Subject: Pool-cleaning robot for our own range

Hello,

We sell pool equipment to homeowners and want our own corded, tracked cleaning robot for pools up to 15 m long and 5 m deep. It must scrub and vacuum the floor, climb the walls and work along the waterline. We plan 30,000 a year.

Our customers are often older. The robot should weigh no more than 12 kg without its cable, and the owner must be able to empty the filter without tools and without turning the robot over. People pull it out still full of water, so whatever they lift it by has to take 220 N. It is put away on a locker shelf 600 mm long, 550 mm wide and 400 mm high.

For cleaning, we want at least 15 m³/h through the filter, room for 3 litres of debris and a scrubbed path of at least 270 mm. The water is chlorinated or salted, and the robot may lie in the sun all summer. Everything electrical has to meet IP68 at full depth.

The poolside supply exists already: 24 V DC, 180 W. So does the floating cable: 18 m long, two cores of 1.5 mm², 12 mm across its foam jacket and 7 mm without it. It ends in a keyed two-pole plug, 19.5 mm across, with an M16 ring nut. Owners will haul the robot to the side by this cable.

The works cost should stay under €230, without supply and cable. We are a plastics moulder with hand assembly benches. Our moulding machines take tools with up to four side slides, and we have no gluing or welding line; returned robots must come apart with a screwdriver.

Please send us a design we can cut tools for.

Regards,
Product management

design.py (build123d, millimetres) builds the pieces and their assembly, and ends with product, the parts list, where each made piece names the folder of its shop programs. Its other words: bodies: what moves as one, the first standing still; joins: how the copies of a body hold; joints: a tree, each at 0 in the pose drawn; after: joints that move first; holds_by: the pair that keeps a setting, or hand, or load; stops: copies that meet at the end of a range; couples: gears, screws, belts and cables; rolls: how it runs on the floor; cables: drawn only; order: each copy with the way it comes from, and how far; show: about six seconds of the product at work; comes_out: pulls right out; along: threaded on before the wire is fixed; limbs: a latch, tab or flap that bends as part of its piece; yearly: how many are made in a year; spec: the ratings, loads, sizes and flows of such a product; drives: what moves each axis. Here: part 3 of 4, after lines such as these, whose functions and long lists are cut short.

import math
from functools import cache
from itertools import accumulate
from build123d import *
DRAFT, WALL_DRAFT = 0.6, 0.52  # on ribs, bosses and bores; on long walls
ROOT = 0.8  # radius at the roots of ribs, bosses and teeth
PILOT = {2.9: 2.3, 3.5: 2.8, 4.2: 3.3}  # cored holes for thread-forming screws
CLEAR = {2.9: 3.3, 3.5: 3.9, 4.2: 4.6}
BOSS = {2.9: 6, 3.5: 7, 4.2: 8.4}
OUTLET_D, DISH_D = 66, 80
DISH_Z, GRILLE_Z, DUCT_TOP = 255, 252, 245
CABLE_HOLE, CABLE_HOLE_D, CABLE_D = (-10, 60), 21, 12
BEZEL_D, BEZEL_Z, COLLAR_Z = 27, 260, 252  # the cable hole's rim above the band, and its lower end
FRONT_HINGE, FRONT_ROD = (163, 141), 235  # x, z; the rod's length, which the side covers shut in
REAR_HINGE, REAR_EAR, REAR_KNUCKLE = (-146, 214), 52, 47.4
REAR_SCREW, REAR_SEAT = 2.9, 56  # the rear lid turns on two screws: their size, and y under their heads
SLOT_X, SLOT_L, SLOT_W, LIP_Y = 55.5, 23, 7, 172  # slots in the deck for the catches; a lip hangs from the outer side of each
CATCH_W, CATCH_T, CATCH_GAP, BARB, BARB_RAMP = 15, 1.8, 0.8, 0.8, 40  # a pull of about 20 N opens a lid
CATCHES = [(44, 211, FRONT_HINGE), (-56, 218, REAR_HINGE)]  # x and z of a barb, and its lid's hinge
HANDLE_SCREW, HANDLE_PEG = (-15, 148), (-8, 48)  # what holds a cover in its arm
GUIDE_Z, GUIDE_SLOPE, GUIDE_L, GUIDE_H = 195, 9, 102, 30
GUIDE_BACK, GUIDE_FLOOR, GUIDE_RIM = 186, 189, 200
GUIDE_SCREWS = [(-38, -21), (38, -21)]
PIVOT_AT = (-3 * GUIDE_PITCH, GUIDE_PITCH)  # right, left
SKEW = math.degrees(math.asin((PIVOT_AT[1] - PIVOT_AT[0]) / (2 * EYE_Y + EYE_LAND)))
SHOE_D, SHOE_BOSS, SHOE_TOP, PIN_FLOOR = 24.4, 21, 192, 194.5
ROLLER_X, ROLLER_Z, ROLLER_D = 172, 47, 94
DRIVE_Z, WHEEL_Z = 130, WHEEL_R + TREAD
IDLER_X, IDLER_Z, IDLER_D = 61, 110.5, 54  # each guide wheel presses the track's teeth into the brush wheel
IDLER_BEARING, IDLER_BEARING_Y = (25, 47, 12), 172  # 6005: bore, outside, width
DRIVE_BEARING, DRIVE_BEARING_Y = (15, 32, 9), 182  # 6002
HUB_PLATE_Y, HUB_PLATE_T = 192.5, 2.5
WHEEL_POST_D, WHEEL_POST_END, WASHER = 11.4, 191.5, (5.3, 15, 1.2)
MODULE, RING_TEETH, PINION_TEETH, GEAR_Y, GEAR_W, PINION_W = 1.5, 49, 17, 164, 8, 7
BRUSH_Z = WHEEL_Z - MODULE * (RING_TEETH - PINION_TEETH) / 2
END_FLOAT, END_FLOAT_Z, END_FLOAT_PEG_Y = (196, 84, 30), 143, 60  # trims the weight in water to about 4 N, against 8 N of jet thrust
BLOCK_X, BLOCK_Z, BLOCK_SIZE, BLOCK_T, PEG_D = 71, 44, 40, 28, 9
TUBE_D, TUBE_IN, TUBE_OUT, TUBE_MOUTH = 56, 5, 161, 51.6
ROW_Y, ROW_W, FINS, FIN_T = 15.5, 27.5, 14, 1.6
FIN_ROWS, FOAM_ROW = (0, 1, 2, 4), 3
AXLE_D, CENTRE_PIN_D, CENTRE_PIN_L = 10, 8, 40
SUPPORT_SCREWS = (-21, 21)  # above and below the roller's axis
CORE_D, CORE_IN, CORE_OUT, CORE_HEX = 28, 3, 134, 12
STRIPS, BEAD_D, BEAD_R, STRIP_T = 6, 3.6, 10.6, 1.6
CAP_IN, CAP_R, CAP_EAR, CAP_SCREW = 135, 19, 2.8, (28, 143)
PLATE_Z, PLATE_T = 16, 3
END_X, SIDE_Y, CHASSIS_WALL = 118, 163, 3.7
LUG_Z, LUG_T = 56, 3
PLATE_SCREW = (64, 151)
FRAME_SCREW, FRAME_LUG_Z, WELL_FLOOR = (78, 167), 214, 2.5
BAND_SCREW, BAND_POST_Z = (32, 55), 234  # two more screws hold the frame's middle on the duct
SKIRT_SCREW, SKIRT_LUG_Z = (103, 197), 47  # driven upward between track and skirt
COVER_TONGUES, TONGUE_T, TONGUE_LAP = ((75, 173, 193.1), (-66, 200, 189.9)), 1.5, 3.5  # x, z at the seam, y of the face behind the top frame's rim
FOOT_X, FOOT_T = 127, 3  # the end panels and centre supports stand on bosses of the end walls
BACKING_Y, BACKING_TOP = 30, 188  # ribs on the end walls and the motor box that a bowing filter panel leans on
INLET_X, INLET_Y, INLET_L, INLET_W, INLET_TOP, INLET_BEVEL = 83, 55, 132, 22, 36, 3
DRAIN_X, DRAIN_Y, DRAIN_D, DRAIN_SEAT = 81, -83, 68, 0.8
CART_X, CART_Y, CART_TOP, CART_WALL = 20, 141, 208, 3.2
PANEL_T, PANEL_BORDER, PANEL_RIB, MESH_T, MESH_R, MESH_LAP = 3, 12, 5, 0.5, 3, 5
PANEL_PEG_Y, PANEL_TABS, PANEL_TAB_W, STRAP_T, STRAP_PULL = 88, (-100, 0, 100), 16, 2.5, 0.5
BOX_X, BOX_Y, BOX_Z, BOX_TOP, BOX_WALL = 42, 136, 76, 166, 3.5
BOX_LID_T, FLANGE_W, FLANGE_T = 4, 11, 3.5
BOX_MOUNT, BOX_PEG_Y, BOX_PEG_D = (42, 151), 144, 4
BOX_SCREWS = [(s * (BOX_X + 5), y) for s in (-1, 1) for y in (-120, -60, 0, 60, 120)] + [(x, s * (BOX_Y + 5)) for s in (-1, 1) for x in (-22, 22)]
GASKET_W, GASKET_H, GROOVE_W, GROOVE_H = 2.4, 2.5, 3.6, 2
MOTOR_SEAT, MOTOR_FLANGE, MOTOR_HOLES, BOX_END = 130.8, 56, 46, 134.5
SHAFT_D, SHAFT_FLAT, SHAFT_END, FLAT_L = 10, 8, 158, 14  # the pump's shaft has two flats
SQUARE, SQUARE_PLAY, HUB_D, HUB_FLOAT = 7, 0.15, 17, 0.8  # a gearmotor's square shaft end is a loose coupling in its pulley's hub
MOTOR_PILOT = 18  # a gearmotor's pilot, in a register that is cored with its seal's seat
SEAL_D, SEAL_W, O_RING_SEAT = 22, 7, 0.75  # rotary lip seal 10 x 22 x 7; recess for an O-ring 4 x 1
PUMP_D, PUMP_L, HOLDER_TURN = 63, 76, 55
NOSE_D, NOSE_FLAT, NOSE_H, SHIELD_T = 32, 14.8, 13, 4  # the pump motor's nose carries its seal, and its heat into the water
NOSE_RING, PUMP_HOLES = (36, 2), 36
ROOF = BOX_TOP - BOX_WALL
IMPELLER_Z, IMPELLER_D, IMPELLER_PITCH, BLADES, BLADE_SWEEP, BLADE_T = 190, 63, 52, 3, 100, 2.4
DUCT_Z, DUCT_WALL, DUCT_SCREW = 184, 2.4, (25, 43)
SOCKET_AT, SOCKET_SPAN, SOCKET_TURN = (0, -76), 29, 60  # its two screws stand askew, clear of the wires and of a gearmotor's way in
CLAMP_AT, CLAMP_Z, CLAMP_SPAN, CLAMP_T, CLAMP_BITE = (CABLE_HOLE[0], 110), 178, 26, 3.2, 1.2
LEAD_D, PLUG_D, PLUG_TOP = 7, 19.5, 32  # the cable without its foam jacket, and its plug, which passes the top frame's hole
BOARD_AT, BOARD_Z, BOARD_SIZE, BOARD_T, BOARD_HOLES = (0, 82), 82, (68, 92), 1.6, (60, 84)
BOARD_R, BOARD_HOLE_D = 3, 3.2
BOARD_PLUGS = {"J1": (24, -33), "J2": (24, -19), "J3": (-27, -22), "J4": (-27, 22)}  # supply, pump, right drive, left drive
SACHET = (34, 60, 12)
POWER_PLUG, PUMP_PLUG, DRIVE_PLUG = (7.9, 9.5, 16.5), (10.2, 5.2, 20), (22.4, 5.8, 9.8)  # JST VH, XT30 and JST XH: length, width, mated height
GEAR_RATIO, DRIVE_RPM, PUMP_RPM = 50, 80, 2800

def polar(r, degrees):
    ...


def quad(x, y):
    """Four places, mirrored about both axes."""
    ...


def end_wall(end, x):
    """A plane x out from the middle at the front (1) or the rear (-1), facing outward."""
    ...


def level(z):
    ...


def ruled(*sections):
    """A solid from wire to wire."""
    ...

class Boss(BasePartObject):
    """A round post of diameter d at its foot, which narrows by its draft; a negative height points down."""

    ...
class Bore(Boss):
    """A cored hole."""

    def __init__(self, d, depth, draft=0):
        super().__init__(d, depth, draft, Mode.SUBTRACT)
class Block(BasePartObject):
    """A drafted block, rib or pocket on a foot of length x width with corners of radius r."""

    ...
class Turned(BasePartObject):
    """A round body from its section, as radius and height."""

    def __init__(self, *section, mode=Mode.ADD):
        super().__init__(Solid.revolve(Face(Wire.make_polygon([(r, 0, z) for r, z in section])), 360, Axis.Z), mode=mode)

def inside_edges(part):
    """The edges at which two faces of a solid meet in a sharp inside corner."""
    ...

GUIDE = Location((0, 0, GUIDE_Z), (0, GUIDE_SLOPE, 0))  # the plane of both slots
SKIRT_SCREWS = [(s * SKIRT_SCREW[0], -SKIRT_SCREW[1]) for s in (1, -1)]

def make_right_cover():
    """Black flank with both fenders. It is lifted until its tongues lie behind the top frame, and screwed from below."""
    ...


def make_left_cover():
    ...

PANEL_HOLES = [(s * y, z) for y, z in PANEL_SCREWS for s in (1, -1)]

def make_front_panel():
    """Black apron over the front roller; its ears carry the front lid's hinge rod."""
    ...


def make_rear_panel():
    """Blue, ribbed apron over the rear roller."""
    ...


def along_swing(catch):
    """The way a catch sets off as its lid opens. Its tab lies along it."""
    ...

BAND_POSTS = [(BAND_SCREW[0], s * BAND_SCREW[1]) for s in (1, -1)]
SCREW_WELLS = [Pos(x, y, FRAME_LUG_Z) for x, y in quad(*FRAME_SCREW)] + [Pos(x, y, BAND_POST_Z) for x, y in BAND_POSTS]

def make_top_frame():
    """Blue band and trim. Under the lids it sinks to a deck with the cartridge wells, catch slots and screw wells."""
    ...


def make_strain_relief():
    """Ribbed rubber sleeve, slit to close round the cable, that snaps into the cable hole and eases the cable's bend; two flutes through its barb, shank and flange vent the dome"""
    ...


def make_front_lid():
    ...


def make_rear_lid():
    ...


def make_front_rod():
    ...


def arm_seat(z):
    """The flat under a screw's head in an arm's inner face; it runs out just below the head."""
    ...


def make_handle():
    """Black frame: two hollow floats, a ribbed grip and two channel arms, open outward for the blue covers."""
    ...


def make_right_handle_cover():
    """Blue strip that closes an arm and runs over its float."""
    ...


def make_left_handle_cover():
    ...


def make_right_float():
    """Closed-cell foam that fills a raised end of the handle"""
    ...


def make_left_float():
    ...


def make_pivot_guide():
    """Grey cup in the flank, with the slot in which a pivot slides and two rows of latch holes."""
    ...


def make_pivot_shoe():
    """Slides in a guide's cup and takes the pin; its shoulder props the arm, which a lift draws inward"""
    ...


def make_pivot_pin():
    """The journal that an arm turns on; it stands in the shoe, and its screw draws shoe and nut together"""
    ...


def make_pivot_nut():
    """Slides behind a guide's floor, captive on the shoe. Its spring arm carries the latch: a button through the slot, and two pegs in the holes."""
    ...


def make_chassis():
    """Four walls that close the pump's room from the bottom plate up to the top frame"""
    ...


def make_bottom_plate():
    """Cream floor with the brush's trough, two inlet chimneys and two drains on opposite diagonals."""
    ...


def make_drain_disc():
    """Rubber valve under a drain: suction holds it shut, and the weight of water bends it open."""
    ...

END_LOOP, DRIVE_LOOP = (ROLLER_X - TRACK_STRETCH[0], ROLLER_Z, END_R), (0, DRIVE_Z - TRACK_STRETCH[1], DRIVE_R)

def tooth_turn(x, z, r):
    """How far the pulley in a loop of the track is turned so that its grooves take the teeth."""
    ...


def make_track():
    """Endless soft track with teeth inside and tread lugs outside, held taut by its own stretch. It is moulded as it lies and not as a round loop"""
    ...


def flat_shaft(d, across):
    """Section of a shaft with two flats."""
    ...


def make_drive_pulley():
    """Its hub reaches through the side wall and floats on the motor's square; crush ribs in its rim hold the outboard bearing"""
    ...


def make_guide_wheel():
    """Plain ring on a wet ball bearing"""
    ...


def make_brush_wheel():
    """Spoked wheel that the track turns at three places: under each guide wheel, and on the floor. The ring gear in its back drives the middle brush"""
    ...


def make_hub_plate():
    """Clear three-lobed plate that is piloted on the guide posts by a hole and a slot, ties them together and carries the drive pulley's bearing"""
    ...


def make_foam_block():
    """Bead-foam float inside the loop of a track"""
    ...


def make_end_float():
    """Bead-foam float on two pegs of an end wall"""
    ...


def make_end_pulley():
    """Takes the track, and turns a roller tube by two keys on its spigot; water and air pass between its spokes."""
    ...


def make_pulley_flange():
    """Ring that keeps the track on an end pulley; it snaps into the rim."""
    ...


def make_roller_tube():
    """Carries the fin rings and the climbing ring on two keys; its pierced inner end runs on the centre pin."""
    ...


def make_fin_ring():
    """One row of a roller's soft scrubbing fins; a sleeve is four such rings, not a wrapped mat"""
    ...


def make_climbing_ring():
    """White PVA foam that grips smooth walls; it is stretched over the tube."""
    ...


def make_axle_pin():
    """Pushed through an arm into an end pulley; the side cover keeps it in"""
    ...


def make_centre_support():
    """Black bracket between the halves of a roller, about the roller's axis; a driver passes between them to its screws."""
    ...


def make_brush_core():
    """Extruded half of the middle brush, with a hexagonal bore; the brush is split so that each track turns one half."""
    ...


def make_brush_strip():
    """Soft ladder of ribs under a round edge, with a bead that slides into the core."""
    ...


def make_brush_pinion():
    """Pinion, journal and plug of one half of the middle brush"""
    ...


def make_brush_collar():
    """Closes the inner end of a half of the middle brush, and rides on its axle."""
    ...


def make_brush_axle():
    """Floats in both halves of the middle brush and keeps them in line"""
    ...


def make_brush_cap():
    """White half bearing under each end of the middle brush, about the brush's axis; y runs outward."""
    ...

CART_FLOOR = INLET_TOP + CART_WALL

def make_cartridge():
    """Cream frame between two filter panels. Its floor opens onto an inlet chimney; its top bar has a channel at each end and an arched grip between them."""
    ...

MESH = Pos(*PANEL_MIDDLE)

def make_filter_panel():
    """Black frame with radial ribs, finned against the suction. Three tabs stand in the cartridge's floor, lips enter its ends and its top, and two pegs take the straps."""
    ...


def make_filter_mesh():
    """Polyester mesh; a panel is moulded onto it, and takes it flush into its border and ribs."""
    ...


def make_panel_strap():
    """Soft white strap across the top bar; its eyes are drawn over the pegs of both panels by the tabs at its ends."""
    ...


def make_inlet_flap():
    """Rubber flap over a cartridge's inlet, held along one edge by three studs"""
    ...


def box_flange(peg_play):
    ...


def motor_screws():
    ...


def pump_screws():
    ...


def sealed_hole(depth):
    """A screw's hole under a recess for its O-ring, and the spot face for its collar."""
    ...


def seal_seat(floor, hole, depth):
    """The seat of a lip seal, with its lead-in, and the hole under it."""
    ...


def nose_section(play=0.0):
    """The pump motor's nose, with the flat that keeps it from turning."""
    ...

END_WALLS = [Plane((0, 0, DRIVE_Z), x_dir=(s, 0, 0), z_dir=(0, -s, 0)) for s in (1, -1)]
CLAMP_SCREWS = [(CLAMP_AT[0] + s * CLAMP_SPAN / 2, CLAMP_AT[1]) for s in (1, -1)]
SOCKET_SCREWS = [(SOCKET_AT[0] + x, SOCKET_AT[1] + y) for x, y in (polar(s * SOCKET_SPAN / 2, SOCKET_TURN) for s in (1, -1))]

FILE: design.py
@cache
def make_motor_box():
    """Dry box for the three motors and the board, open underneath"""
    with BuildPart() as box:
        with Locations(level(BOX_Z)):
            Block(2 * BOX_X, 2 * BOX_Y, BOX_TOP - BOX_Z, r=10, draft=0.8)
        fillet(box.faces().sort_by(Axis.Z)[-1].edges(), 1.5 * BOX_WALL)
        extrude(level(BOX_Z) * box_flange(0.05), amount=FLANGE_T)
        # ribs between the flange's screws; the filter panels lean on the tall ones
        for s in (1, -1):
            add(ruled(Pos(0, 3 * s * BACKING_Y, BOX_Z + FLANGE_T) * Wire.make_rect(2 * (BOX_X + FLANGE_W - 1), 2.6), Pos(0, 3 * s * BACKING_Y, BOX_Z + 34) * Wire.make_rect(2 * (BOX_X - 2), 1.9)))
            with Locations((0, s * BACKING_Y, BOX_Z + FLANGE_T)):
                Block(2 * (BOX_X + FLANGE_W), 3.2, ROOF - BOX_Z - FLANGE_T - 3, draft=WALL_DRAFT)
        # bosses for two lip seals, the duct and the cable clamp
        with Locations(*(wall.offset(BOX_END - 1) for wall in END_WALLS)):
            Boss(SEAL_D + 6.6, SEAL_W + 1.8, 1)
        with Locations(level(BOX_TOP)):
            with Locations(*quad(*DUCT_SCREW)):
                Boss(BOSS[3.5] + 0.4, DUCT_Z - BOX_TOP)
            with Locations(*CLAMP_SCREWS):
                Boss(BOSS[3.5] + 0.8, CLAMP_Z - BOX_TOP)
            with Locations(CLAMP_AT), GridLocations(0, 5.2, 1, 2):
                Block(CLAMP_SPAN, 2.4, CLAMP_Z - BOX_TOP)
        fillet(inside_edges(box.part), ROOT)
        with Locations(level(BOX_Z)), Locations(*BOX_SCREWS):
            Boss(BOSS[3.5] + 0.6, 14)
        with Locations((*CLAMP_AT, CLAMP_Z)):
            Cylinder(CABLE_D / 2, 12, rotation=(90, 0, 0), mode=Mode.SUBTRACT)
        add(box_room(), mode=Mode.SUBTRACT)
        with Locations(*END_WALLS):
            seal_seat(BOX_END, MOTOR_PILOT + 0.06, 5)
            with Locations(level(BOX_END)), Locations(*motor_screws()):
                sealed_hole(5)
        extrude(level(ROOF) * nose_section(0.15), amount=BOX_WALL, taper=DRAFT, mode=Mode.SUBTRACT)
        with Locations((*SOCKET_AT, BOX_TOP)):
            Bore(14.4, -BOX_WALL, DRAFT)
        with Locations(level(BOX_TOP)), Locations(*pump_screws()):
            sealed_hole(5)
        # the socket's screws end in blind bosses under the roof
        with Locations(level(ROOF + 1)), Locations(*SOCKET_SCREWS):
            Boss(BOSS[3.5] + 0.6, -6.5)
        with Locations(level(BOX_TOP)), Locations(*SOCKET_SCREWS):
            Bore(PILOT[3.5] + 0.15, -7.3, DRAFT)
        with Locations(level(BOX_Z)), Locations(*BOX_SCREWS):
            Bore(PILOT[3.5] + 0.15, 12, DRAFT)
        for z, places in ((DUCT_Z, quad(*DUCT_SCREW)), (CLAMP_Z, CLAMP_SCREWS)):
            with Locations(level(z)), Locations(*places):
                Bore(PILOT[3.5] + 0.15, BOX_TOP - z, DRAFT)
    return box.part


def box_room():
    """The inside of the motor box; two square ribs on each end wall, under its screws, are a gearmotor's seat."""
    with BuildPart() as room:
        with Locations(level(BOX_Z)):
            Block(2 * (BOX_X - BOX_WALL), 2 * (BOX_Y - BOX_WALL), ROOF - BOX_Z, r=10 - BOX_WALL, draft=0.8)
        fillet(room.faces().sort_by(Axis.Z)[-1].edges(), BOX_WALL / 2)
        with BuildSketch(*(wall.offset(MOTOR_SEAT) for wall in END_WALLS)):
            for x in (MOTOR_HOLES / 2, -MOTOR_HOLES / 2):
                Polygon((x - 3, -MOTOR_HOLES / 2 - 3), (x + 3, -MOTOR_HOLES / 2 - 3), (x + 3.7, ROOF - DRIVE_Z), (x - 3.7, ROOF - DRIVE_Z), align=None)
        extrude(amount=4, mode=Mode.SUBTRACT)
    return room.part


def gasket_ring(width):
    with BuildSketch() as ring:
        for grow, mode in ((width / 2, Mode.ADD), (-width / 2, Mode.SUBTRACT)):
            RectangleRounded(2 * (BOX_X + grow) - BOX_WALL, 2 * (BOX_Y + grow) - BOX_WALL, 10 - BOX_WALL / 2 + grow, mode=mode)
    return ring.sketch


def board_screws():
    return [(BOARD_AT[0] + x, BOARD_AT[1] + y) for x, y in quad(BOARD_HOLES[0] / 2, BOARD_HOLES[1] / 2)]


def make_box_lid():
    """Closes the motor box from below, and carries the board"""
    with BuildPart() as lid:
        extrude(level(BOX_Z - BOX_LID_T) * box_flange(0.6), amount=BOX_LID_T)
        extrude(level(BOX_Z) * gasket_ring(GROOVE_W), amount=-GROOVE_H, mode=Mode.SUBTRACT)
        with Locations(level(BOX_Z)):
            with Locations(*BOX_SCREWS):
                Bore(CLEAR[3.5], -BOX_LID_T)
            with Locations(*((s * (SACHET[0] / 2 + 1), 0) for s in (1, -1))):
                Block(2.4, 2 * BOX_Y - 12, 3)
            with BuildPart():  # a rim that pinches the sachet
                with Locations(level(BOX_Z)), Locations((0, -BOARD_AT[1])):
                    Block(SACHET[0] + 4.4, SACHET[1] + 4, 9, r=7)
                    Block(SACHET[0] - 1, SACHET[1] - 1, 9, r=4.5, draft=-DRAFT, mode=Mode.SUBTRACT)
            with Locations(*board_screws()):
                Boss(BOSS[2.9], BOARD_Z - BOX_Z)
        with Locations(level(BOARD_Z)), Locations(*board_screws()):
            Bore(PILOT[2.9], -8.5)
    return lid.part


def make_box_gasket():
    """Squeezed by a fifth in the lid's groove"""
    with BuildPart() as gasket:
        extrude(gasket_ring(GASKET_W), amount=GASKET_H)
        fillet(gasket.edges().filter_by(Plane.XY), 1)
    return gasket.part


def blade_z(turn):
    """The height of an impeller blade's helix, so many degrees behind its leading edge."""
    return IMPELLER_Z + 8 + IMPELLER_PITCH * turn / 360


def blade_section(turn, tip, low, high):
    return Wire.make_polygon([(*polar(r, -turn), z) for r, z in ((7, low), (tip, low), (tip, high), (7, high))])


def blade():
    turns = [BLADE_SWEEP * k / 8 for k in range(9)]
    return Solid.make_loft([blade_section(turn, IMPELLER_D / 2, blade_z(turn) - BLADE_T / 2, blade_z(turn) + BLADE_T / 2) for turn in turns])


IMPELLER_TOP = IMPELLER_Z + 28
PUMP_SHAFT_END = IMPELLER_Z + FLAT_L + 8


def make_impeller():
    """Three-bladed axial impeller on the pump motor's flats"""
    with BuildPart() as impeller:
        Turned((0, IMPELLER_Z), (8.1, IMPELLER_Z), (8.4, IMPELLER_Z + 15), (8.15, IMPELLER_TOP - 1.5), (7, IMPELLER_TOP), (0, IMPELLER_TOP))
        with PolarLocations(0, BLADES):
            add(blade())
        with Locations(level(IMPELLER_Z)):
            Bore(SHAFT_D + 0.8, 8, 1)
        extrude(level(IMPELLER_Z + 8) * flat_shaft(SHAFT_D + 0.45, SHAFT_FLAT + 0.45), amount=FLAT_L, taper=0.85, mode=Mode.SUBTRACT)
        with Locations(level(IMPELLER_TOP)):
            Bore(9, PUMP_SHAFT_END + 3 - IMPELLER_TOP)
            Bore(4.4, -7)
    return impeller.part


def make_duct():
    """Bell-mouthed tube from the impeller to the grille; two of its feet carry posts for the top frame"""
    r = OUTLET_D / 2
    with BuildPart() as duct:
        with BuildSketch(Plane.XZ):
            with BuildLine():
                Polyline((r + 0.5, DUCT_Z + 10), (r, DUCT_TOP), (r + DUCT_WALL, DUCT_TOP), (r + DUCT_WALL + 0.5, DUCT_Z + 10))
                RadiusArc((r + DUCT_WALL + 0.5, DUCT_Z + 10), (r + 10, DUCT_Z + DUCT_WALL), -7.6)
                Line((r + 10, DUCT_Z + DUCT_WALL), (r + 10, DUCT_Z))
                RadiusArc((r + 10, DUCT_Z), (r + 0.5, DUCT_Z + 10), 10)
            make_face()
        revolve(axis=Axis.Z)
        with BuildSketch(level(DUCT_Z)):
            for x, y in quad(*DUCT_SCREW):
                with Locations((x * 0.95, y * 0.95)):
                    SlotOverall(16, 11, rotation=math.degrees(math.atan2(y, x)))
            for x, y in BAND_POSTS:
                with Locations((x * 0.85, y * 0.85)):
                    SlotOverall(32, 12.6, rotation=math.degrees(math.atan2(y, x)))
            with Locations(*quad(*DUCT_SCREW)):
                Circle(CLEAR[3.5] / 2, mode=Mode.SUBTRACT)
            Circle(r + 9, mode=Mode.SUBTRACT)
        extrude(amount=DUCT_WALL)
        with Locations(level(DUCT_Z)), Locations(*BAND_POSTS):
            Boss(BOSS[4.2] + 1.6, BAND_POST_Z - DUCT_Z)
            Bore(5.6, BAND_POST_Z - DUCT_Z - 11.5, DRAFT)
            Bore(PILOT[4.2], BAND_POST_Z - DUCT_Z)
        with Locations(level(DUCT_TOP)), PolarLocations(r + 1, 2):
            Block(6, 6.3, -2.6, draft=0, mode=Mode.SUBTRACT)
    return duct.part


def make_grille():
    """Twelve spokes and a ring over the outlet; two keys hold it in the duct, under the frame's lip."""
    r = OUTLET_D / 2
    with BuildPart() as grille:
        Turned((r - 0.2, DUCT_TOP), (r + 2.7, DUCT_TOP), (r + 2.6, GRILLE_Z), (r - 0.3, GRILLE_Z), (r - 0.4, DISH_Z), (r - 2, DISH_Z), (r - 2.1, GRILLE_Z - 3))
        Turned((20.5, GRILLE_Z - 3), (22.1, GRILLE_Z - 3), (22, DISH_Z), (20.6, DISH_Z))
        Turned((2.6, GRILLE_Z - 3), (5.6, GRILLE_Z - 3), (5.5, DISH_Z + 1), (0, DISH_Z + 1.4), (0, DISH_Z - 1), (2.5, DISH_Z - 1))
        with Locations(level(GRILLE_Z - 3)), PolarLocations((r + 3) / 2, 12):
            Block(r - 5, 1.6, DISH_Z - GRILLE_Z + 3)
        with Locations(level(DUCT_TOP)), PolarLocations(r + 1.2, 2):
            Block(2.2, 6, -2.4, draft=0)
    return grille.part


def make_cable_clamp():
    """Saddle whose rib bites the cable's jacket between two ribs of the box; the robot is hauled in by this grip"""
    r = CABLE_D / 2
    with BuildPart() as clamp:
        with BuildSketch():
            SlotOverall(CLAMP_SPAN + 10, 10)
            with GridLocations(CLAMP_SPAN, 0, 2, 1):
                Circle(CLEAR[3.5] / 2, mode=Mode.SUBTRACT)
        extrude(amount=CLAMP_T)
        with BuildSketch(Plane.XZ):
            Circle(r + 2.4)
            split(bisect_by=Plane.XZ, keep=Keep.BOTTOM)
        extrude(amount=5, both=True)
        with Locations(Plane((0, 0, -CLAMP_BITE / 2), z_dir=(0, 1, 0))):
            Turned((0, -6), (r, -6), (r, -1.2), (r - CLAMP_BITE / 2, -0.4), (r - CLAMP_BITE / 2, 0.4), (r, 1.2), (r, 6), (0, 6), mode=Mode.SUBTRACT)
    return clamp.part


def make_control_board():
    """Supply, controller, gyroscope, two three-phase bridges and the pump's switch"""
    with BuildPart() as board:
        with BuildSketch():
            RectangleRounded(*BOARD_SIZE, BOARD_R)
            with GridLocations(*BOARD_HOLES, 2, 2):
                Circle(BOARD_HOLE_D / 2, mode=Mode.SUBTRACT)
            for name, pitch, hole in (("J1", 3.96, 1.7), ("J2", 5, 1.8)):  # pins of the JST VH and XT30 headers
                with Locations(BOARD_PLUGS[name]), GridLocations(0, pitch, 1, 2):
                    Circle(hole / 2, mode=Mode.SUBTRACT)
        extrude(amount=BOARD_T)
    return board.part


# ---------------------------------------------------------------- bought parts

def pan_head(d, length, head, high, point):
    with BuildPart() as screw:
        Turned((0, -length), (d / 2 - point / 2, -length), (d / 2, point - length), (d / 2, 0), (head / 2, 0), (head / 2, high * 0.55), (head * 0.33, high), (0, high))
        with Locations(level(high)):
            for turn in (0, 90):
                with Locations(Rot(0, 0, turn)):
                    Block(head * 0.52, d * 0.24, -high * 0.6, draft=0, mode=Mode.SUBTRACT)
    return screw.part


@cache
def make_tapping_screw(d, length):
    head, high = {2.9: (5.5, 2.4), 3.5: (6.6, 2.9), 4.2: (8, 3.5)}[d]
    return pan_head(d, length, head, high, 0.8 * d)


@cache
def make_machine_screw():
    return pan_head(4, 10, 8, 3.1, 0.5)


@cache
def make_motor_screw():
    with BuildPart() as screw:
        add(pan_head(4, 10, 8, 3.1, 0.5))
        Cylinder(5, 1, align=(Align.CENTER, Align.CENTER, Align.MIN))
    return screw.part


@cache
def grooved_pin(d, length):
    with BuildPart() as pin:
        Cylinder(d / 2, length)
        chamfer(pin.edges().filter_by(GeomType.CIRCLE), d / 10)
    return pin.part


@cache
def ring(bore, outside, width):
    with BuildPart() as part:
        Turned((bore / 2, 0), (outside / 2, 0), (outside / 2, width), (bore / 2, width))
    return part.part


def bearing_rings(bore, outside, width):
    race = bore + (outside - bore) * 0.32
    return ring(bore, race, width), ring(race + 0.1, outside, width)


@cache
def o_ring(bore, cord):
    with BuildPart() as part:
        Torus((bore + cord) / 2, cord / 2)
    return part.part

@cache
def make_lip_seal():
    r, shaft = SEAL_D / 2, SHAFT_D / 2 - 0.15
    with BuildPart() as seal:
        Turned((shaft, 0), (r, 0), (r, SEAL_W), (r - 1.6, SEAL_W), (r - 1.6, 2), (shaft + 2.2, 2), (shaft + 2.2, SEAL_W - 1), (shaft + 0.8, SEAL_W - 1), (shaft, SEAL_W - 2.5), (shaft + 0.8, 2))
    return seal.part


GEARMOTOR_L = 94


@cache
def make_gearmotor():
    """Square flange with a pilot, planetary gearbox and brushless motor; its seat is at z = 0."""
    pilot = BOX_END - MOTOR_SEAT - 0.3
    with BuildPart() as motor:
        Block(MOTOR_FLANGE, MOTOR_FLANGE, -8, r=5, draft=0)
        Turned((0, -GEARMOTOR_L), (19, -GEARMOTOR_L), (21, 2 - GEARMOTOR_L), (21, -42), (22.5, -42), (22.5, -6), (0, -6))
        Turned((0, 0), (MOTOR_PILOT / 2, 0), (MOTOR_PILOT / 2, pilot - 0.5), (MOTOR_PILOT / 2 - 0.5, pilot), (0, pilot))
        with Locations(*motor_screws()):
            Bore(4, -8)
        with Locations(level(pilot)):
            Bore(SHAFT_D + 0.06, -24 - pilot)
    return motor.part


def motor_shaft(end, inside, across, flats, length):
    with BuildPart() as shaft:
        Turned((0, -inside), (SHAFT_D / 2, -inside), (SHAFT_D / 2, end - 0.6), (SHAFT_D / 2 - 0.6, end), (0, end))
        with Locations(level(end - length)), PolarLocations((across + SHAFT_D) / 2, flats):
            Block(SHAFT_D, SHAFT_D, length, draft=0, mode=Mode.SUBTRACT)
    return shaft.part


@cache
def make_gearmotor_shaft():
    return motor_shaft(SHAFT_END - MOTOR_SEAT, 23.9, SQUARE, 4, FLAT_L)


def make_pump_motor():
    """Its body ends at z = -SHIELD_T, under the end shield; two brush holders stand out at the far end."""
    r = PUMP_D / 2
    with BuildPart() as motor:
        Turned((0, -PUMP_L - 5), (12, -PUMP_L - 5), (13, -PUMP_L), (r - 2, -PUMP_L), (r, 2 - PUMP_L), (r, -SHIELD_T), (0, -SHIELD_T))
        with Locations(level(-PUMP_L + 14)), PolarLocations(r + 2, 2, HOLDER_TURN):
            Block(12, 9, 10, draft=0)
        Bore(SHAFT_D + 0.06, -60)
        with Locations(level(-SHIELD_T)), Locations(*pump_screws()):  # room for the screws' tips
            Bore(5, -3)
    return motor.part


def make_pump_nose():
    """The pump motor's end shield, with the groove for its O-ring and the seat for its lip seal."""
    r, (bore, cord) = PUMP_D / 2, NOSE_RING
    with BuildPart() as nose:
        Turned((0, -SHIELD_T), (r, -SHIELD_T), (r, -1), (r - 1, 0), (bore / 2 + 1.3 * cord, 0), (bore / 2 + 1.3 * cord, -0.75 * cord), (bore / 2 - 0.1, -0.75 * cord), (bore / 2 - 0.1, 0), (0, 0))
        extrude(nose_section(), amount=NOSE_H)
        seal_seat(NOSE_H - SEAL_W - 0.8, SHAFT_D + 0.06, NOSE_H)
        with Locations(*pump_screws()):
            Bore(4, -SHIELD_T)
    return nose.part


def make_pump_shaft():
    with BuildPart() as shaft:
        add(motor_shaft(PUMP_SHAFT_END - ROOF, 59.9, SHAFT_FLAT, 2, FLAT_L))
        with Locations(level(PUMP_SHAFT_END - ROOF)):
            Bore(4, -11)
    return shaft.part


def make_box_socket():
    """Keyed two-pole socket, sealed under its flange, which takes two screws; M16 x 1 above."""
    with BuildPart() as socket:
        Turned((0, -10), (7, -10), (7, 0), (11, 0), (11, 3), (8, 3), (8, 12), (5.5, 12), (5.5, 4), (0, 4))
        with BuildSketch():
            SlotOverall(SOCKET_SPAN + 9, 9, rotation=SOCKET_TURN)
            with PolarLocations(SOCKET_SPAN / 2, 2, SOCKET_TURN):
                Circle(CLEAR[3.5] / 2, mode=Mode.SUBTRACT)
        extrude(amount=3)
        with Locations((5.2, 0, 4)):
            Block(1.6, 1.8, 8, draft=0)
    return socket.part


def make_lead_plug():
    r = PLUG_D / 2
    with BuildPart() as plug:
        Turned((0, 4), (5.4, 4), (5.4, 12), (8, 12), (8, 4.5), (r, 4.5), (r, 17), (r - 1, 18), (7, 18), (5, PLUG_TOP), (0, PLUG_TOP))
        with Locations((5.2, 0, 4)):
            Block(2, 2, 8, draft=0, mode=Mode.SUBTRACT)
        with Locations(level(6)), PolarLocations(r + 0.6, 12):
            Bore(2.2, 12)
    return plug.part


@cache
def board_plug(length, width, height):
    with BuildPart() as plug:
        Block(width, length, height - 3, draft=0)
        Block(width - 1.4, length - 1.4, height, draft=0)
    return plug.part


def make_desiccant():
    with BuildPart() as sachet:
        Block(*SACHET, r=5, draft=0)
        fillet(sachet.faces().sort_by(Axis.Z)[-1].edges(), 4)
    return sachet.part


# ---------------------------------------------------------------- where the copies stand

HALF_TURN = [Rot(0, 0, 0), Rot(0, 0, 180)]  # right and left, or front and rear
SIDES = [turn * Rot(90, 0, 0) for turn in HALF_TURN]
FLIP = Rot(180, 0, 0)


def on_flanks(places, y=0.0, turn=0.0):
    return [side * Pos(x, z, y) * Rot(0, 0, turn) for side in SIDES for x, z in places]


def on_level(places, z):
    return [Pos(x, y, z) for x, y in places]


def on_end_walls(places, x):
    return [end_wall(end, x).location * Pos(y, z) for end in (1, -1) for y, z in places]


IDLERS = [(IDLER_X, IDLER_Z), (-IDLER_X, IDLER_Z)]
DRIVES = on_flanks([(0, DRIVE_Z)], turn=tooth_turn(*DRIVE_LOOP))
ROLLERS = [side * Pos(s * ROLLER_X, ROLLER_Z) * Rot(0, 0, tooth_turn(s * END_LOOP[0], *END_LOOP[1:])) for side in SIDES for s in (1, -1)]
BRUSHES = on_flanks([(0, BRUSH_Z)], turn=360 / PINION_TEETH - 90)
SUPPORTS = [side * Pos(ROLLER_X, ROLLER_Z) for side in SIDES]
CARTRIDGES = [turn * Pos(INLET_X, 0, 0) for turn in HALF_TURN]
PANELS = [cartridge * turn * Plane.YZ.offset(CART_X).location for cartridge in CARTRIDGES for turn in HALF_TURN]
STRAPS = [cartridge * Pos(0, s * PANEL_PEG_Y, CART_TOP) for cartridge in CARTRIDGES for s in (1, -1)]
MOTOR_SCREWS = [wall.location * place for wall in END_WALLS for place in on_level(motor_screws(), BOX_END)] + on_level(pump_screws(), BOX_TOP)
GUIDES = [GUIDE * side for side in SIDES]
HANDLE_AXIS = GUIDE * Location((sum(PIVOT_AT) / 2, 0, 0), (0, 0, -SKEW))
HANDLE = HANDLE_AXIS * Rot(0, -GUIDE_SLOPE, 0)
PIVOTS = [GUIDE * Pos(x, 0, 0) * side * turn for x, side, turn in zip(PIVOT_AT, SIDES, HALF_TURN)]  # both latches point forward
BOARD = Pos(*BOARD_AT, BOARD_Z)
PLUG = {name: BOARD * Pos(*at, BOARD_T) for name, at in BOARD_PLUGS.items()}

if __name__ == "__main__":
    guide_inner, guide_outer = bearing_rings(*IDLER_BEARING)
    drive_inner, drive_outer = bearing_rings(*DRIVE_BEARING)
    assembly = Compound(children=[
        Pos() * make_chassis(),  # Chassis-1
        Pos() * make_bottom_plate(),  # Bottom plate-1
        *[turn * Pos(DRAIN_X, DRAIN_Y, PLATE_Z + DRAIN_SEAT) * make_drain_disc() for turn in HALF_TURN],  # Drain disc
        *[place * make_tapping_screw(4.2, 19) for place in on_level(quad(*PLATE_SCREW), LUG_Z + LUG_T)],  # Plate screw
        Pos() * make_right_cover(),  # Right cover-1
        Pos() * make_left_cover(),  # Left cover-1
        *[turn * place * FLIP * make_tapping_screw(4.2, 13) for turn in HALF_TURN for place in on_level(SKIRT_SCREWS, SKIRT_LUG_Z - LUG_T)],  # Skirt screw
        Pos() * make_front_panel(),  # Front panel-1
        Pos() * make_rear_panel(),  # Rear panel-1
        *[place * make_tapping_screw(4.2, 13) for place in on_end_walls(PANEL_HOLES, FOOT_X + FOOT_T)],  # Panel screw
        Pos() * make_top_frame(),  # Top frame-1
        *[well * Pos(0, 0, WELL_FLOOR) * make_tapping_screw(4.2, 13) for well in SCREW_WELLS],  # Frame screw
        Pos() * make_front_lid(),  # Front lid-1
        Pos() * make_rear_lid(),  # Rear lid-1
        SIDES[0] * Pos(*FRONT_HINGE) * make_front_rod(),  # Front hinge rod-1
        *[Plane((REAR_HINGE[0], s * REAR_SEAT, REAR_HINGE[1]), z_dir=(0, s, 0)).location * make_tapping_screw(REAR_SCREW, 13) for s in (-1, 1)],  # Hinge screw
        HANDLE * make_handle(),  # Handle-1
        HANDLE * make_right_handle_cover(),  # Right handle cover-1
        HANDLE * make_left_handle_cover(),  # Left handle cover-1
        HANDLE * make_right_float(),  # Right float-1
        HANDLE * make_left_float(),  # Left float-1
        *[HANDLE * Plane((HANDLE_SCREW[0], s * arm_seat(HANDLE_SCREW[1]), HANDLE_SCREW[1]), z_dir=(0, -s, 0)).location * make_tapping_screw(3.5, 13) for s in (-1, 1)],  # Handle screw
        *[place * make_pivot_guide() for place in GUIDES],  # Pivot guide
        *[guide * place * make_tapping_screw(4.2, 19) for guide in GUIDES for place in on_level(GUIDE_SCREWS, GUIDE_FLOOR)],  # Guide screw
        *[place * make_pivot_shoe() for place in PIVOTS],  # Pivot shoe
        *[place * make_pivot_pin() for place in PIVOTS],  # Pivot pin
        *[place * make_pivot_nut() for place in PIVOTS],  # Pivot nut
        *[place * Pos(0, 0, PIN_FLOOR) * make_tapping_screw(4.2, 19) for place in PIVOTS],  # Pivot screw
        *[side * make_track() for side in SIDES],  # Track
        *[place * make_drive_pulley() for place in DRIVES],  # Drive pulley
        *[place * drive_inner for place in on_flanks([(0, DRIVE_Z)], DRIVE_BEARING_Y)],  # Drive bearing inner ring
        *[place * drive_outer for place in on_flanks([(0, DRIVE_Z)], DRIVE_BEARING_Y)],  # Drive bearing outer ring
        *[place * make_guide_wheel() for place in on_flanks(IDLERS)],  # Guide wheel
        *[place * guide_inner for place in on_flanks(IDLERS, IDLER_BEARING_Y)],  # Guide bearing inner ring
        *[place * guide_outer for place in on_flanks(IDLERS, IDLER_BEARING_Y)],  # Guide bearing outer ring
        *[side * make_hub_plate() for side in SIDES],  # Hub plate
        *[place * make_tapping_screw(4.2, 19) for place in on_flanks(IDLERS, HUB_PLATE_Y + HUB_PLATE_T)],  # Hub screw
        *[place * make_brush_wheel() for place in on_flanks([(0, WHEEL_Z)], turn=-90)],  # Brush wheel
        *[place * ring(*WASHER) for place in on_flanks([(0, WHEEL_Z)], WHEEL_POST_END)],  # Wheel washer
        *[place * make_tapping_screw(4.2, 19) for place in on_flanks([(0, WHEEL_Z)], WHEEL_POST_END + WASHER[2])],  # Wheel screw
        *[place * make_foam_block() for place in on_flanks([(BLOCK_X, BLOCK_Z), (-BLOCK_X, BLOCK_Z)], SIDE_Y)],  # Foam block
        *[end_wall(end, END_X).location * Pos(0, END_FLOAT_Z) * make_end_float() for end in (1, -1)],  # End float
        *[place * make_roller_tube() for place in ROLLERS],  # Roller tube
        *[place * make_end_pulley() for place in ROLLERS],  # End pulley
        *[place * make_pulley_flange() for place in ROLLERS],  # Pulley flange
        *[place * Pos(0, 0, ROW_Y + row * ROW_W) * make_fin_ring() for place in ROLLERS for row in FIN_ROWS],  # Fin ring
        *[place * Pos(0, 0, ROW_Y + FOAM_ROW * ROW_W) * make_climbing_ring() for place in ROLLERS],  # Climbing ring
        *[place * make_axle_pin() for place in ROLLERS],  # Axle pin
        *[place * make_centre_support() for place in SUPPORTS],  # Centre support
        *[place * grooved_pin(CENTRE_PIN_D, CENTRE_PIN_L) for place in SUPPORTS],  # Centre pin
        *[place * make_tapping_screw(4.2, 13) for place in on_end_walls([(0, ROLLER_Z + z) for z in SUPPORT_SCREWS], FOOT_X + FOOT_T)],  # Support screw
        *[place * make_brush_core() for place in BRUSHES],  # Brush core
        *[place * Rot(0, 0, k * 360 / STRIPS) * make_brush_strip() for place in BRUSHES for k in range(STRIPS)],  # Brush strip
        *[place * make_brush_pinion() for place in BRUSHES],  # Brush pinion
        *[place * make_brush_collar() for place in BRUSHES],  # Brush collar
        BRUSHES[0] * make_brush_axle(),  # Brush axle-1
        *[turn * Pos(0, 0, BRUSH_Z) * make_brush_cap() for turn in HALF_TURN],  # Brush cap
        *[place * FLIP * make_tapping_screw(3.5, 13) for place in on_level(quad(*CAP_SCREW), BRUSH_Z - CAP_EAR)],  # Cap screw
        *[place * make_cartridge() for place in CARTRIDGES],  # Cartridge
        *[place * make_filter_panel() for place in PANELS],  # Filter panel
        *[place * MESH * make_filter_mesh() for place in PANELS],  # Filter mesh
        *[place * make_panel_strap() for place in STRAPS],  # Panel strap
        *[place * Pos(0, 0, STRAP_T) * make_tapping_screw(3.5, 9.5) for place in STRAPS],  # Strap screw
        *[place * Pos(0, INLET_Y, CART_FLOOR) * make_inlet_flap() for place in CARTRIDGES],  # Inlet flap
        Pos() * make_motor_box(),  # Motor box-1
        Pos() * make_box_lid(),  # Box lid-1
        Pos(0, 0, BOX_Z - GROOVE_H) * make_box_gasket(),  # Box gasket-1
        *[place * FLIP * make_tapping_screw(3.5, 13) for place in on_level(BOX_SCREWS, BOX_Z - BOX_LID_T)],  # Box screw
        *[place * make_tapping_screw(4.2, 19) for place in on_level(quad(*BOX_MOUNT), BOX_Z + FLANGE_T)],  # Mounting screw
        *[wall.offset(MOTOR_SEAT) * make_gearmotor() for wall in END_WALLS],  # Gearmotor
        *[place * Pos(0, 0, MOTOR_SEAT) * make_gearmotor_shaft() for place in DRIVES],  # Gearmotor shaft
        Pos(0, 0, ROOF) * make_pump_motor(),  # Pump motor-1
        Pos(0, 0, ROOF) * make_pump_nose(),  # Pump nose-1
        Pos(0, 0, ROOF) * make_pump_shaft(),  # Pump shaft-1
        Pos(0, 0, ROOF - 0.375 * NOSE_RING[1]) * o_ring(*NOSE_RING),  # Nose O-ring-1
        *[place * make_motor_screw() for place in MOTOR_SCREWS],  # Motor screw
        *[place * Pos(0, 0, -O_RING_SEAT / 2) * o_ring(4, 1) for place in MOTOR_SCREWS],  # Screw O-ring
        *[seat * make_lip_seal() for seat in (*(wall.offset(BOX_END) for wall in END_WALLS), level(ROOF + NOSE_H - SEAL_W - 0.8))],  # Lip seal
        Pos() * make_impeller(),  # Impeller-1
        Pos(0, 0, PUMP_SHAFT_END + 3) * make_machine_screw(),  # Impeller screw-1
        Pos() * make_duct(),  # Duct-1
        *[place * make_tapping_screw(3.5, 13) for place in on_level(quad(*DUCT_SCREW), DUCT_Z + DUCT_WALL)],  # Duct screw
        Pos() * make_grille(),  # Grille-1
        BOARD * make_control_board(),  # Control board-1
        *[place * make_tapping_screw(2.9, 9.5) for place in on_level(board_screws(), BOARD_Z + BOARD_T)],  # Board screw
        PLUG["J1"] * board_plug(*POWER_PLUG),  # Supply plug-1
        PLUG["J2"] * board_plug(*PUMP_PLUG),  # Pump plug-1
        *[PLUG[name] * board_plug(*DRIVE_PLUG) for name in ("J3", "J4")],  # Drive plug
        Pos(0, -BOARD_AT[1], BOX_Z) * make_desiccant(),  # Desiccant-1
        Pos(*SOCKET_AT, BOX_TOP) * make_box_socket(),  # Box socket-1
        *[place * make_tapping_screw(3.5, 9.5) for place in on_level(SOCKET_SCREWS, BOX_TOP + 3)],  # Socket screw
        Pos(*SOCKET_AT, BOX_TOP) * make_lead_plug(),  # Lead plug-1
        Pos(*CLAMP_AT, CLAMP_Z) * make_cable_clamp(),  # Cable clamp-1
        *[place * make_tapping_screw(3.5, 13) for place in on_level(CLAMP_SCREWS, CLAMP_Z + CLAMP_T)],  # Clamp screw
        Pos(*CABLE_HOLE, BEZEL_Z) * make_strain_relief(),  # Strain relief-1
    ])


# ---------------------------------------------------------------- the product

def copies(name, *numbers):
    """Copies of a piece: one number counts them, two give the first and the last."""
    first, last = numbers if len(numbers) == 2 else (1, numbers[0])
    return [f"{name}-{k}" for k in range(first, last + 1)]


def xyz(point):
    return [round(v, 3) for v in point]


def way_of(place):
    return [round(v, 6) for v in Plane(place).z_dir]


def put(names, way, travel=40):
    return {"put": [names] if isinstance(names, str) else names, "from": list(way), "travel": travel}


def wire(d, finish, *points):
    return {"d": d, "finish": finish, "through": [["chassis", list(at), list(way)] for at, way in points]}


def axle(name, x, z):
    return {"name": name, "type": "hinge", "on": "chassis", "moves": name, "at": xyz((x, 0, z)), "axis": [0, 1, 0]}


def tapped(d, pitch, start, end, male=False):
    return {"male": male, "d": d, "pitch": pitch, "from": xyz(start), "to": xyz(end)}


BLACK, BLUE, CREAM, WHITE, PALE, GREY = (f"{colour} plastic" for colour in ("#1b1c1f", "#0a8fe6", "#e6dfc8", "#f2f2ee", "#c3c7cb", "#55585c"))
MADE = {
    "Chassis": ("ABS", BLACK), "Bottom plate": ("ABS", CREAM), "Drain disc": ("rubber EPDM", "black rubber"),
    "Right cover": ("ASA", BLACK), "Left cover": ("ASA", BLACK), "Front panel": ("ASA", BLACK), "Rear panel": ("ASA", BLUE), "Top frame": ("ASA", BLUE),
    "Front lid": ("ASA", BLACK), "Rear lid": ("ASA", BLACK), "Front hinge rod": ("stainless steel 316", "stainless steel"),
    "Handle": ("ASA", BLACK), "Right handle cover": ("ASA", BLUE), "Left handle cover": ("ASA", BLUE), "Right float": ("foam", WHITE), "Left float": ("foam", WHITE),
    "Pivot guide": ("acetal (POM)", GREY), "Pivot shoe": ("acetal (POM)", BLACK), "Pivot pin": ("acetal (POM)", BLACK), "Pivot nut": ("acetal (POM)", BLACK),
    "Track": ("TPU", PALE), "Drive pulley": ("acetal (POM)", WHITE), "Guide wheel": ("acetal (POM)", GREY), "Hub plate": ("PC", "clear"), "Brush wheel": ("acetal (POM)", WHITE), "Foam block": ("foam", WHITE), "End float": ("foam", BLACK),
    "Roller tube": ("ABS", GREY), "End pulley": ("acetal (POM)", WHITE), "Pulley flange": ("acetal (POM)", WHITE), "Fin ring": ("TPE", PALE), "Climbing ring": ("foam", WHITE), "Axle pin": ("acetal (POM)", BLACK), "Centre support": ("acetal (POM)", BLACK),
    "Brush core": ("PVC", GREY), "Brush strip": ("TPE", PALE), "Brush pinion": ("acetal (POM)", WHITE), "Brush collar": ("acetal (POM)", WHITE), "Brush axle": ("stainless steel 316", "stainless steel"), "Brush cap": ("acetal (POM)", WHITE),
    "Cartridge": ("PP", CREAM), "Filter panel": ("PP-GF30", BLACK), "Filter mesh": ("fabric", "white fabric"), "Panel strap": ("TPU", WHITE), "Inlet flap": ("rubber EPDM", "black rubber"),
    "Motor box": ("PP-GF30", BLACK), "Box lid": ("PP-GF30", BLACK), "Box gasket": ("rubber EPDM", "black rubber"), "Impeller": ("PP-GF30", BLACK), "Duct": ("ASA", BLACK), "Grille": ("ASA", BLUE),
    "Cable clamp": ("ABS", BLACK), "Strain relief": ("rubber EPDM", "black rubber"), "Control board": ("FR4", "green"),
}
SCREWS = {"4.2x13": ["Frame", "Panel", "Skirt", "Support"], "4.2x19": ["Plate", "Guide", "Hub", "Wheel", "Pivot", "Mounting"],
          "3.5x9.5": ["Strap", "Socket"], "3.5x13": ["Handle", "Cap", "Box", "Duct", "Clamp"], "2.9x9.5": ["Board"], "2.9x13": ["Hinge"]}
GEARMOTOR = {"bought": f"brushless gear motor 24 V 30 W, 42 mm, with Hall sensors, {GEAR_RATIO}:1, {DRIVE_RPM} rpm, stainless shaft with a {SQUARE} mm square"}
PUMP_MOTOR = {"bought": f"DC motor 24 V 100 W, 63 mm, {PUMP_RPM} rpm, two ball bearings, thermal cut-out, stainless shaft and nose, four M4 holes in its end shield"}
GUIDE_BEARING, HUB_BEARING = ({"bought": f"ball bearing {size}, acetal races, stainless balls", "material": "acetal (POM)", "finish": WHITE} for size in (6005, 6002))
BOUGHT = {
    **{f"{role} screw": {"bought": f"TAPPING {size}", "material": "stainless steel 316", "finish": "stainless steel"} for size, roles in SCREWS.items() for role in roles},
    "Impeller screw": {"bought": "ISO7045 M4x10", "material": "stainless steel 316", "finish": "stainless steel"},
    "Motor screw": {"bought": "pan head screw with collar DIN 967 M4 x 10 A4, with locking patch", "material": "stainless steel 316", "finish": "stainless steel", "grams": 2,
                    "threads": [tapped(4, 0.7, (0, 0, 0), (0, 0, -10), True)]},
    "Centre pin": {"bought": f"centre-grooved pin ISO 8742 {CENTRE_PIN_D} x {CENTRE_PIN_L} A4", "material": "stainless steel 316", "finish": "stainless steel", "grams": 16},
    "Wheel washer": {"bought": "washer DIN 9021 5.3 A4", "material": "stainless steel 316", "finish": "stainless steel", "grams": 1.5},
    "Screw O-ring": {"bought": "ORING 4x1", "material": "rubber EPDM"},
    "Nose O-ring": {"bought": f"ORING {NOSE_RING[0]}x{NOSE_RING[1]}", "material": "rubber EPDM"},
    "Lip seal": {"bought": "rotary shaft seal 10 x 22 x 7, double lip, FKM", "material": "rubber FKM", "finish": "black rubber", "grams": 4},
    "Guide bearing inner ring": {**GUIDE_BEARING, "grams": 10}, "Guide bearing outer ring": {**GUIDE_BEARING, "grams": 22},
    "Drive bearing inner ring": {**HUB_BEARING, "grams": 4}, "Drive bearing outer ring": {**HUB_BEARING, "grams": 8},
    "Gearmotor": {**GEARMOTOR, "material": "steel", "finish": "zinc steel", "grams": 770, "threads": [tapped(4, 0.7, (x, y, 0), (x, y, -8)) for x, y in motor_screws()]},
    "Gearmotor shaft": {**GEARMOTOR, "material": "stainless steel 316", "finish": "stainless steel", "grams": 30},
    "Pump motor": {**PUMP_MOTOR, "material": "steel", "finish": "zinc steel", "grams": 1080},
    "Pump nose": {**PUMP_MOTOR, "material": "stainless steel 316", "finish": "stainless steel", "grams": 145, "threads": [tapped(4, 0.7, (x, y, 0), (x, y, -SHIELD_T)) for x, y in pump_screws()]},
    "Pump shaft": {**PUMP_MOTOR, "material": "stainless steel 316", "finish": "stainless steel", "grams": 70, "threads": [tapped(4, 0.7, (0, 0, PUMP_SHAFT_END - ROOF), (0, 0, PUMP_SHAFT_END - ROOF - 11))]},
    "Supply plug": {"bought": "JST VH header and plug, 2 poles, 10 A", "material": "PA6", "finish": WHITE, "grams": 1.5},
    "Pump plug": {"bought": "XT30 header and plug, 2 poles, 15 A", "material": "PA6", "finish": "yellow plastic", "grams": 2},
    "Drive plug": {"bought": "JST XH header and plug, 8 poles, 3 A", "material": "PA6", "finish": WHITE, "grams": 2},
    "Desiccant": {"bought": "silica gel sachet 20 g", "material": "fabric", "finish": "white fabric", "grams": 20},
    "Box socket": {"bought": "keyed socket M16 with two-hole flange, 2 poles, 30 V 13 A, IP68, with its seal", "material": "PA6", "finish": BLACK, "grams": 8,
                   "threads": [tapped(16, 1, (0, 0, 3), (0, 0, 12), True)]},
    "Lead plug": {"bought": "keyed cable plug with ring nut M16, 2 poles, 30 V 13 A, IP68", "material": "PA6", "finish": WHITE, "grams": 10, "threads": [tapped(16, 1, (0, 0, 4.5), (0, 0, 12))]},
}

UP, DOWN, FRONT, REAR, RIGHT, LEFT = (0, 0, 1), (0, 0, -1), (1, 0, 0), (-1, 0, 0), (0, -1, 0), (0, 1, 0)
HANDS = [(1, "right", RIGHT, LEFT), (2, "left", LEFT, RIGHT)]  # number of the copy, name, the ways out and in
ENDS = [(1, "front", FRONT, REAR), (2, "rear", REAR, FRONT)]
CORNERS = [(1, 1, "right front", 1), (2, 1, "right rear", -1), (3, 2, "left rear", -1), (4, 2, "left front", 1)]  # copy, its side, name, sign of x
CATCH_FREE, CATCH_BEND, FLAP_OPEN, CART_LIFT = 16, 4, 50, 210
LID_OFF = 80  # every lead in the motor box has a loop that lets it be plugged in with the lid held this far off


def roller_copies(k):
    rows = len(FIN_ROWS)
    return [f"Roller tube-{k}", *copies("Fin ring", rows * k - rows + 1, rows * k), f"Climbing ring-{k}", f"End pulley-{k}", f"Pulley flange-{k}"]


def brush_copies(k):
    return [f"Brush core-{k}", *copies("Brush strip", STRIPS * k - STRIPS + 1, STRIPS * k), f"Brush pinion-{k}", f"Brush collar-{k}"]


def pair(name, k):
    return copies(name, 2 * k - 1, 2 * k)


def roller_steps(k, out):
    tube, *fins, foam, pulley, flange = roller_copies(k)
    rows = fins[:FOAM_ROW] + [foam] + fins[FOAM_ROW:]
    return [{"put": [tube]}, *(put(row, out, TUBE_OUT) for row in rows), put(pulley, out, 20), put(flange, out, 10)]


def brush_steps(k, out, inward):
    core, *strips, pinion, collar = brush_copies(k)
    return [{"put": [core]}, put(strips, out, CORE_OUT), put(pinion, out, 25), put(collar, inward, 20)]


def cartridge_steps(k, out, inward):
    steps = [{"put": [f"Cartridge-{k}"]}, {"put": [f"Inlet flap-{k}"], "path": [[0, 0, 12], [60 * out[0], 0, 0]]}]
    for n, way in ((2 * k - 1, out), (2 * k, inward)):
        tilt = {"at": [out[0] * INLET_X + way[0] * (CART_X + PANEL_T), 0, CART_FLOOR], "axis": [0, way[0], 0], "angle": 2}
        steps += [{"group": f"panel {n}", "steps": [{"put": [f"Filter mesh-{n}"]}, put(f"Filter panel-{n}", way, 10)]}, {"put": [f"@panel {n}"], "turn": tilt, "path": [[0, 0, 4.5], [30 * way[0], 0, 0]]}]
    return steps + [put(pair("Panel strap", k), UP, 15), put(pair("Strap screw", k), UP, 15)]


def catch_limb(end, hand, side, catch):
    x, z, _ = catch
    lean, y = along_swing(catch), side * (LIP_Y - CATCH_GAP - CATCH_T / 2)
    xs = [x + s * (CATCH_W / 2 + 0.3) + up * lean.X / lean.Z for s in (1, -1) for up in (-4, CATCH_FREE)]
    return {"name": f"{end} {hand} catch", "of": f"{end.capitalize()} lid-1", "box": [xyz((min(xs), y - 2.8, z - 5)), xyz((max(xs), y + 2.8, z + CATCH_FREE))],
            "at": xyz((x + CATCH_FREE * lean.X / lean.Z, y, z + CATCH_FREE)), "axis": [-side, 0, 0], "range": [0, CATCH_BEND]}


def unlatched(end):
    return {f"{end} {hand} catch": CATCH_BEND for _, hand, _, _ in HANDS}


HANDLE_WAYS = [way_of(HANDLE_AXIS * side) for side in SIDES]
MOTOR_UNIT = [
    {"put": ["Motor box-1"]}, put("Lip seal-1", RIGHT, 15), put("Lip seal-2", LEFT, 15), put("Box socket-1", UP, 20), put(copies("Socket screw", 2), UP, 20),
    *(step for k, _, out, inward in HANDS for step in (
        {"put": [f"Gearmotor-{k}", f"Gearmotor shaft-{k}"], "path": [[0, 29 * inward[1], 0], [0, 0, -100]]},
        put(copies("Screw O-ring", 4 * k - 3, 4 * k), out, 15), put(copies("Motor screw", 4 * k - 3, 4 * k), out, 20))),
    {"group": "pump", "steps": [{"put": ["Pump motor-1", "Pump nose-1", "Pump shaft-1"]}, put("Nose O-ring-1", UP, 60), put("Lip seal-3", UP, 50)]}, put("@pump", DOWN, 145), put(copies("Screw O-ring", 9, 12), UP, 15), put(copies("Motor screw", 9, 12), UP, 20),
    {"group": "board", "steps": [{"put": ["Control board-1"]}, put(["Supply plug-1", "Pump plug-1", *copies("Drive plug", 2)], UP, 15)]},
    {"group": "box lid", "steps": [{"put": ["Box lid-1"]}, put("Box gasket-1", UP, 10), put("@board", UP, 15), put(copies("Board screw", 4), UP, 25), put("Desiccant-1", UP, 15)]},
    put("@box lid", DOWN, LID_OFF), put(copies("Box screw", len(BOX_SCREWS)), DOWN, 20),
    put("Impeller-1", UP, 30), put("Impeller screw-1", UP, 20), put("Duct-1", UP, 45), put(copies("Duct screw", 4), UP, 70),
]
ORDER = [
    {"put": ["Chassis-1"]},
    *(step for k, end, out, inward in ENDS for step in (
        {"group": f"{end} support", "steps": [{"put": [f"Centre support-{k}"]}, put(f"Centre pin-{k}", RIGHT, 30)]},
        *({"group": f"roller {n}", "steps": roller_steps(n, HANDS[side - 1][2])} for n, side, _, sign in CORNERS if sign == out[0]),
        {"group": f"{end} rollers", "steps": [{"put": [f"@{end} support"]}, *(put(f"@roller {n}", HANDS[side - 1][2], 25) for n, side, _, sign in CORNERS if sign == out[0])]},
        put(f"@{end} rollers", out, 90), put(pair("Support screw", k), out, 100))),
    *(put(pair("Axle pin", k), out, 40) for k, _, out, _ in HANDS),
    *(step for k, end, out, _ in ENDS for step in (put(f"End float-{k}", out, 45), put(f"{end.capitalize()} panel-1", out, 90), put(copies("Panel screw", 4 * k - 3, 4 * k), out, 80))),
    {"group": "floor", "steps": [{"put": ["Bottom plate-1"]}, put(copies("Drain disc", 2), DOWN, 12)]}, put("@floor", DOWN, 60), put(copies("Plate screw", 4), UP, 25),
    *({"group": f"{hand} brush", "steps": brush_steps(k, out, inward)} for k, hand, out, inward in HANDS),
    {"group": "brush", "steps": [{"put": ["Brush axle-1"]}, *(put(f"@{hand} brush", out, 135) for _, hand, out, _ in HANDS)]},
    put("@brush", DOWN, 70), put(copies("Brush cap", 2), DOWN, 30), put(copies("Cap screw", 4), DOWN, 30),
    {"group": "motor unit", "steps": MOTOR_UNIT}, put("@motor unit", UP, 200), put(copies("Mounting screw", 4), UP, 25), put("Grille-1", UP, 10),
    *(step for k, hand, out, inward in HANDS for step in (
        put(f"Brush wheel-{k}", out, 35), put(f"Wheel washer-{k}", out, 10), put(f"Wheel screw-{k}", out, 20), put(pair("Foam block", k), out, 35),
        {"group": f"{hand} pulley", "steps": [{"put": [f"Drive pulley-{k}"]}, put([f"Drive bearing inner ring-{k}", f"Drive bearing outer ring-{k}"], out, 15)]}, put(f"@{hand} pulley", out, 55),
        {"put": [f"Track-{k}"], "in_place": "threaded"},  # an endless loop, stretched over the pulleys from the side
        *(step for n in (2 * k - 1, 2 * k) for step in (
            {"group": f"guide wheel {n}", "steps": [{"put": [f"Guide wheel-{n}"]}, put([f"Guide bearing inner ring-{n}", f"Guide bearing outer ring-{n}"], out, 25)]}, put(f"@guide wheel {n}", out, 35))),
        put(f"Hub plate-{k}", out, 20), put(pair("Hub screw", k), out, 20),
        {"group": f"{hand} guide", "steps": [{"put": [f"Pivot guide-{k}"]}, put(f"Pivot nut-{k}", inward, 15), put(f"Pivot shoe-{k}", out, 20)]}, put(f"@{hand} guide", out, 30), put(pair("Guide screw", k), out, 25))),
    # The cable's plug is passed down through the top frame's hole and the cable is clamped; then the frame slides down the cable, and the slit strain relief closes round it.
    put("Lead plug-1", UP, 20), put("Cable clamp-1", UP, 15), put(copies("Clamp screw", 2), UP, 20),
    put("Top frame-1", UP, 120), put(copies("Frame screw", len(SCREW_WELLS)), UP, 35), put("Strain relief-1", UP, 20),
    *(step for k, end, out, inward in ENDS for step in ({"group": f"{end} cartridge", "steps": cartridge_steps(k, out, inward)}, put(f"@{end} cartridge", UP, CART_LIFT))),
    *(put(f"{end.capitalize()} lid-1", xyz(along_swing(catch)), 60) for (_, end, _, _), catch in zip(ENDS, CATCHES)),
    put("Front hinge rod-1", RIGHT, 270), *(put(f"Hinge screw-{k}", out, 15) for k, _, out, _ in HANDS),

    *(step for k, hand, out, _ in HANDS for step in (
        {"put": [f"{hand.capitalize()} cover-1"], "path": [[0, 0, -TONGUE_LAP - 1.5], [0, 120 * out[1], 0]]}, put(pair("Skirt screw", k), DOWN, 45))),
    put("Handle-1", UP, 100),
    *(step for (k, hand, out, _), askew in zip(HANDS, HANDLE_WAYS) for step in (
        put(f"Pivot pin-{k}", out, 45), put(f"Pivot screw-{k}", out, 50),
        put(f"{hand.capitalize()} float-1", askew, 165), put(f"{hand.capitalize()} handle cover-1", askew, 50), put(f"Handle screw-{k}", HANDLE_WAYS[2 - k], 20))),
]


def plug_top(name, size, along=0.0):
    at = PLUG[name].position
    return xyz((at.X, at.Y + along, at.Z + size[2])), DOWN


def brush_holder(side):
    return xyz((*polar(side * (PUMP_D / 2 + 5), HOLDER_TURN), ROOF - PUMP_L + 24)), UP


def drive_lead(side):
    """A gearmotor's lead leaves its side and loops under the box's roof."""
    return ((-21, side * 54, DRIVE_Z), (-0.6, side * 0.2, 0.8)), ((-31, side * 64, 150), (-0.2, side * 0.65, 0.7)), ((-32, side * 82, 157), (0, side, 0))


CABLE_BEND, LEAD_BEND = 43, 26
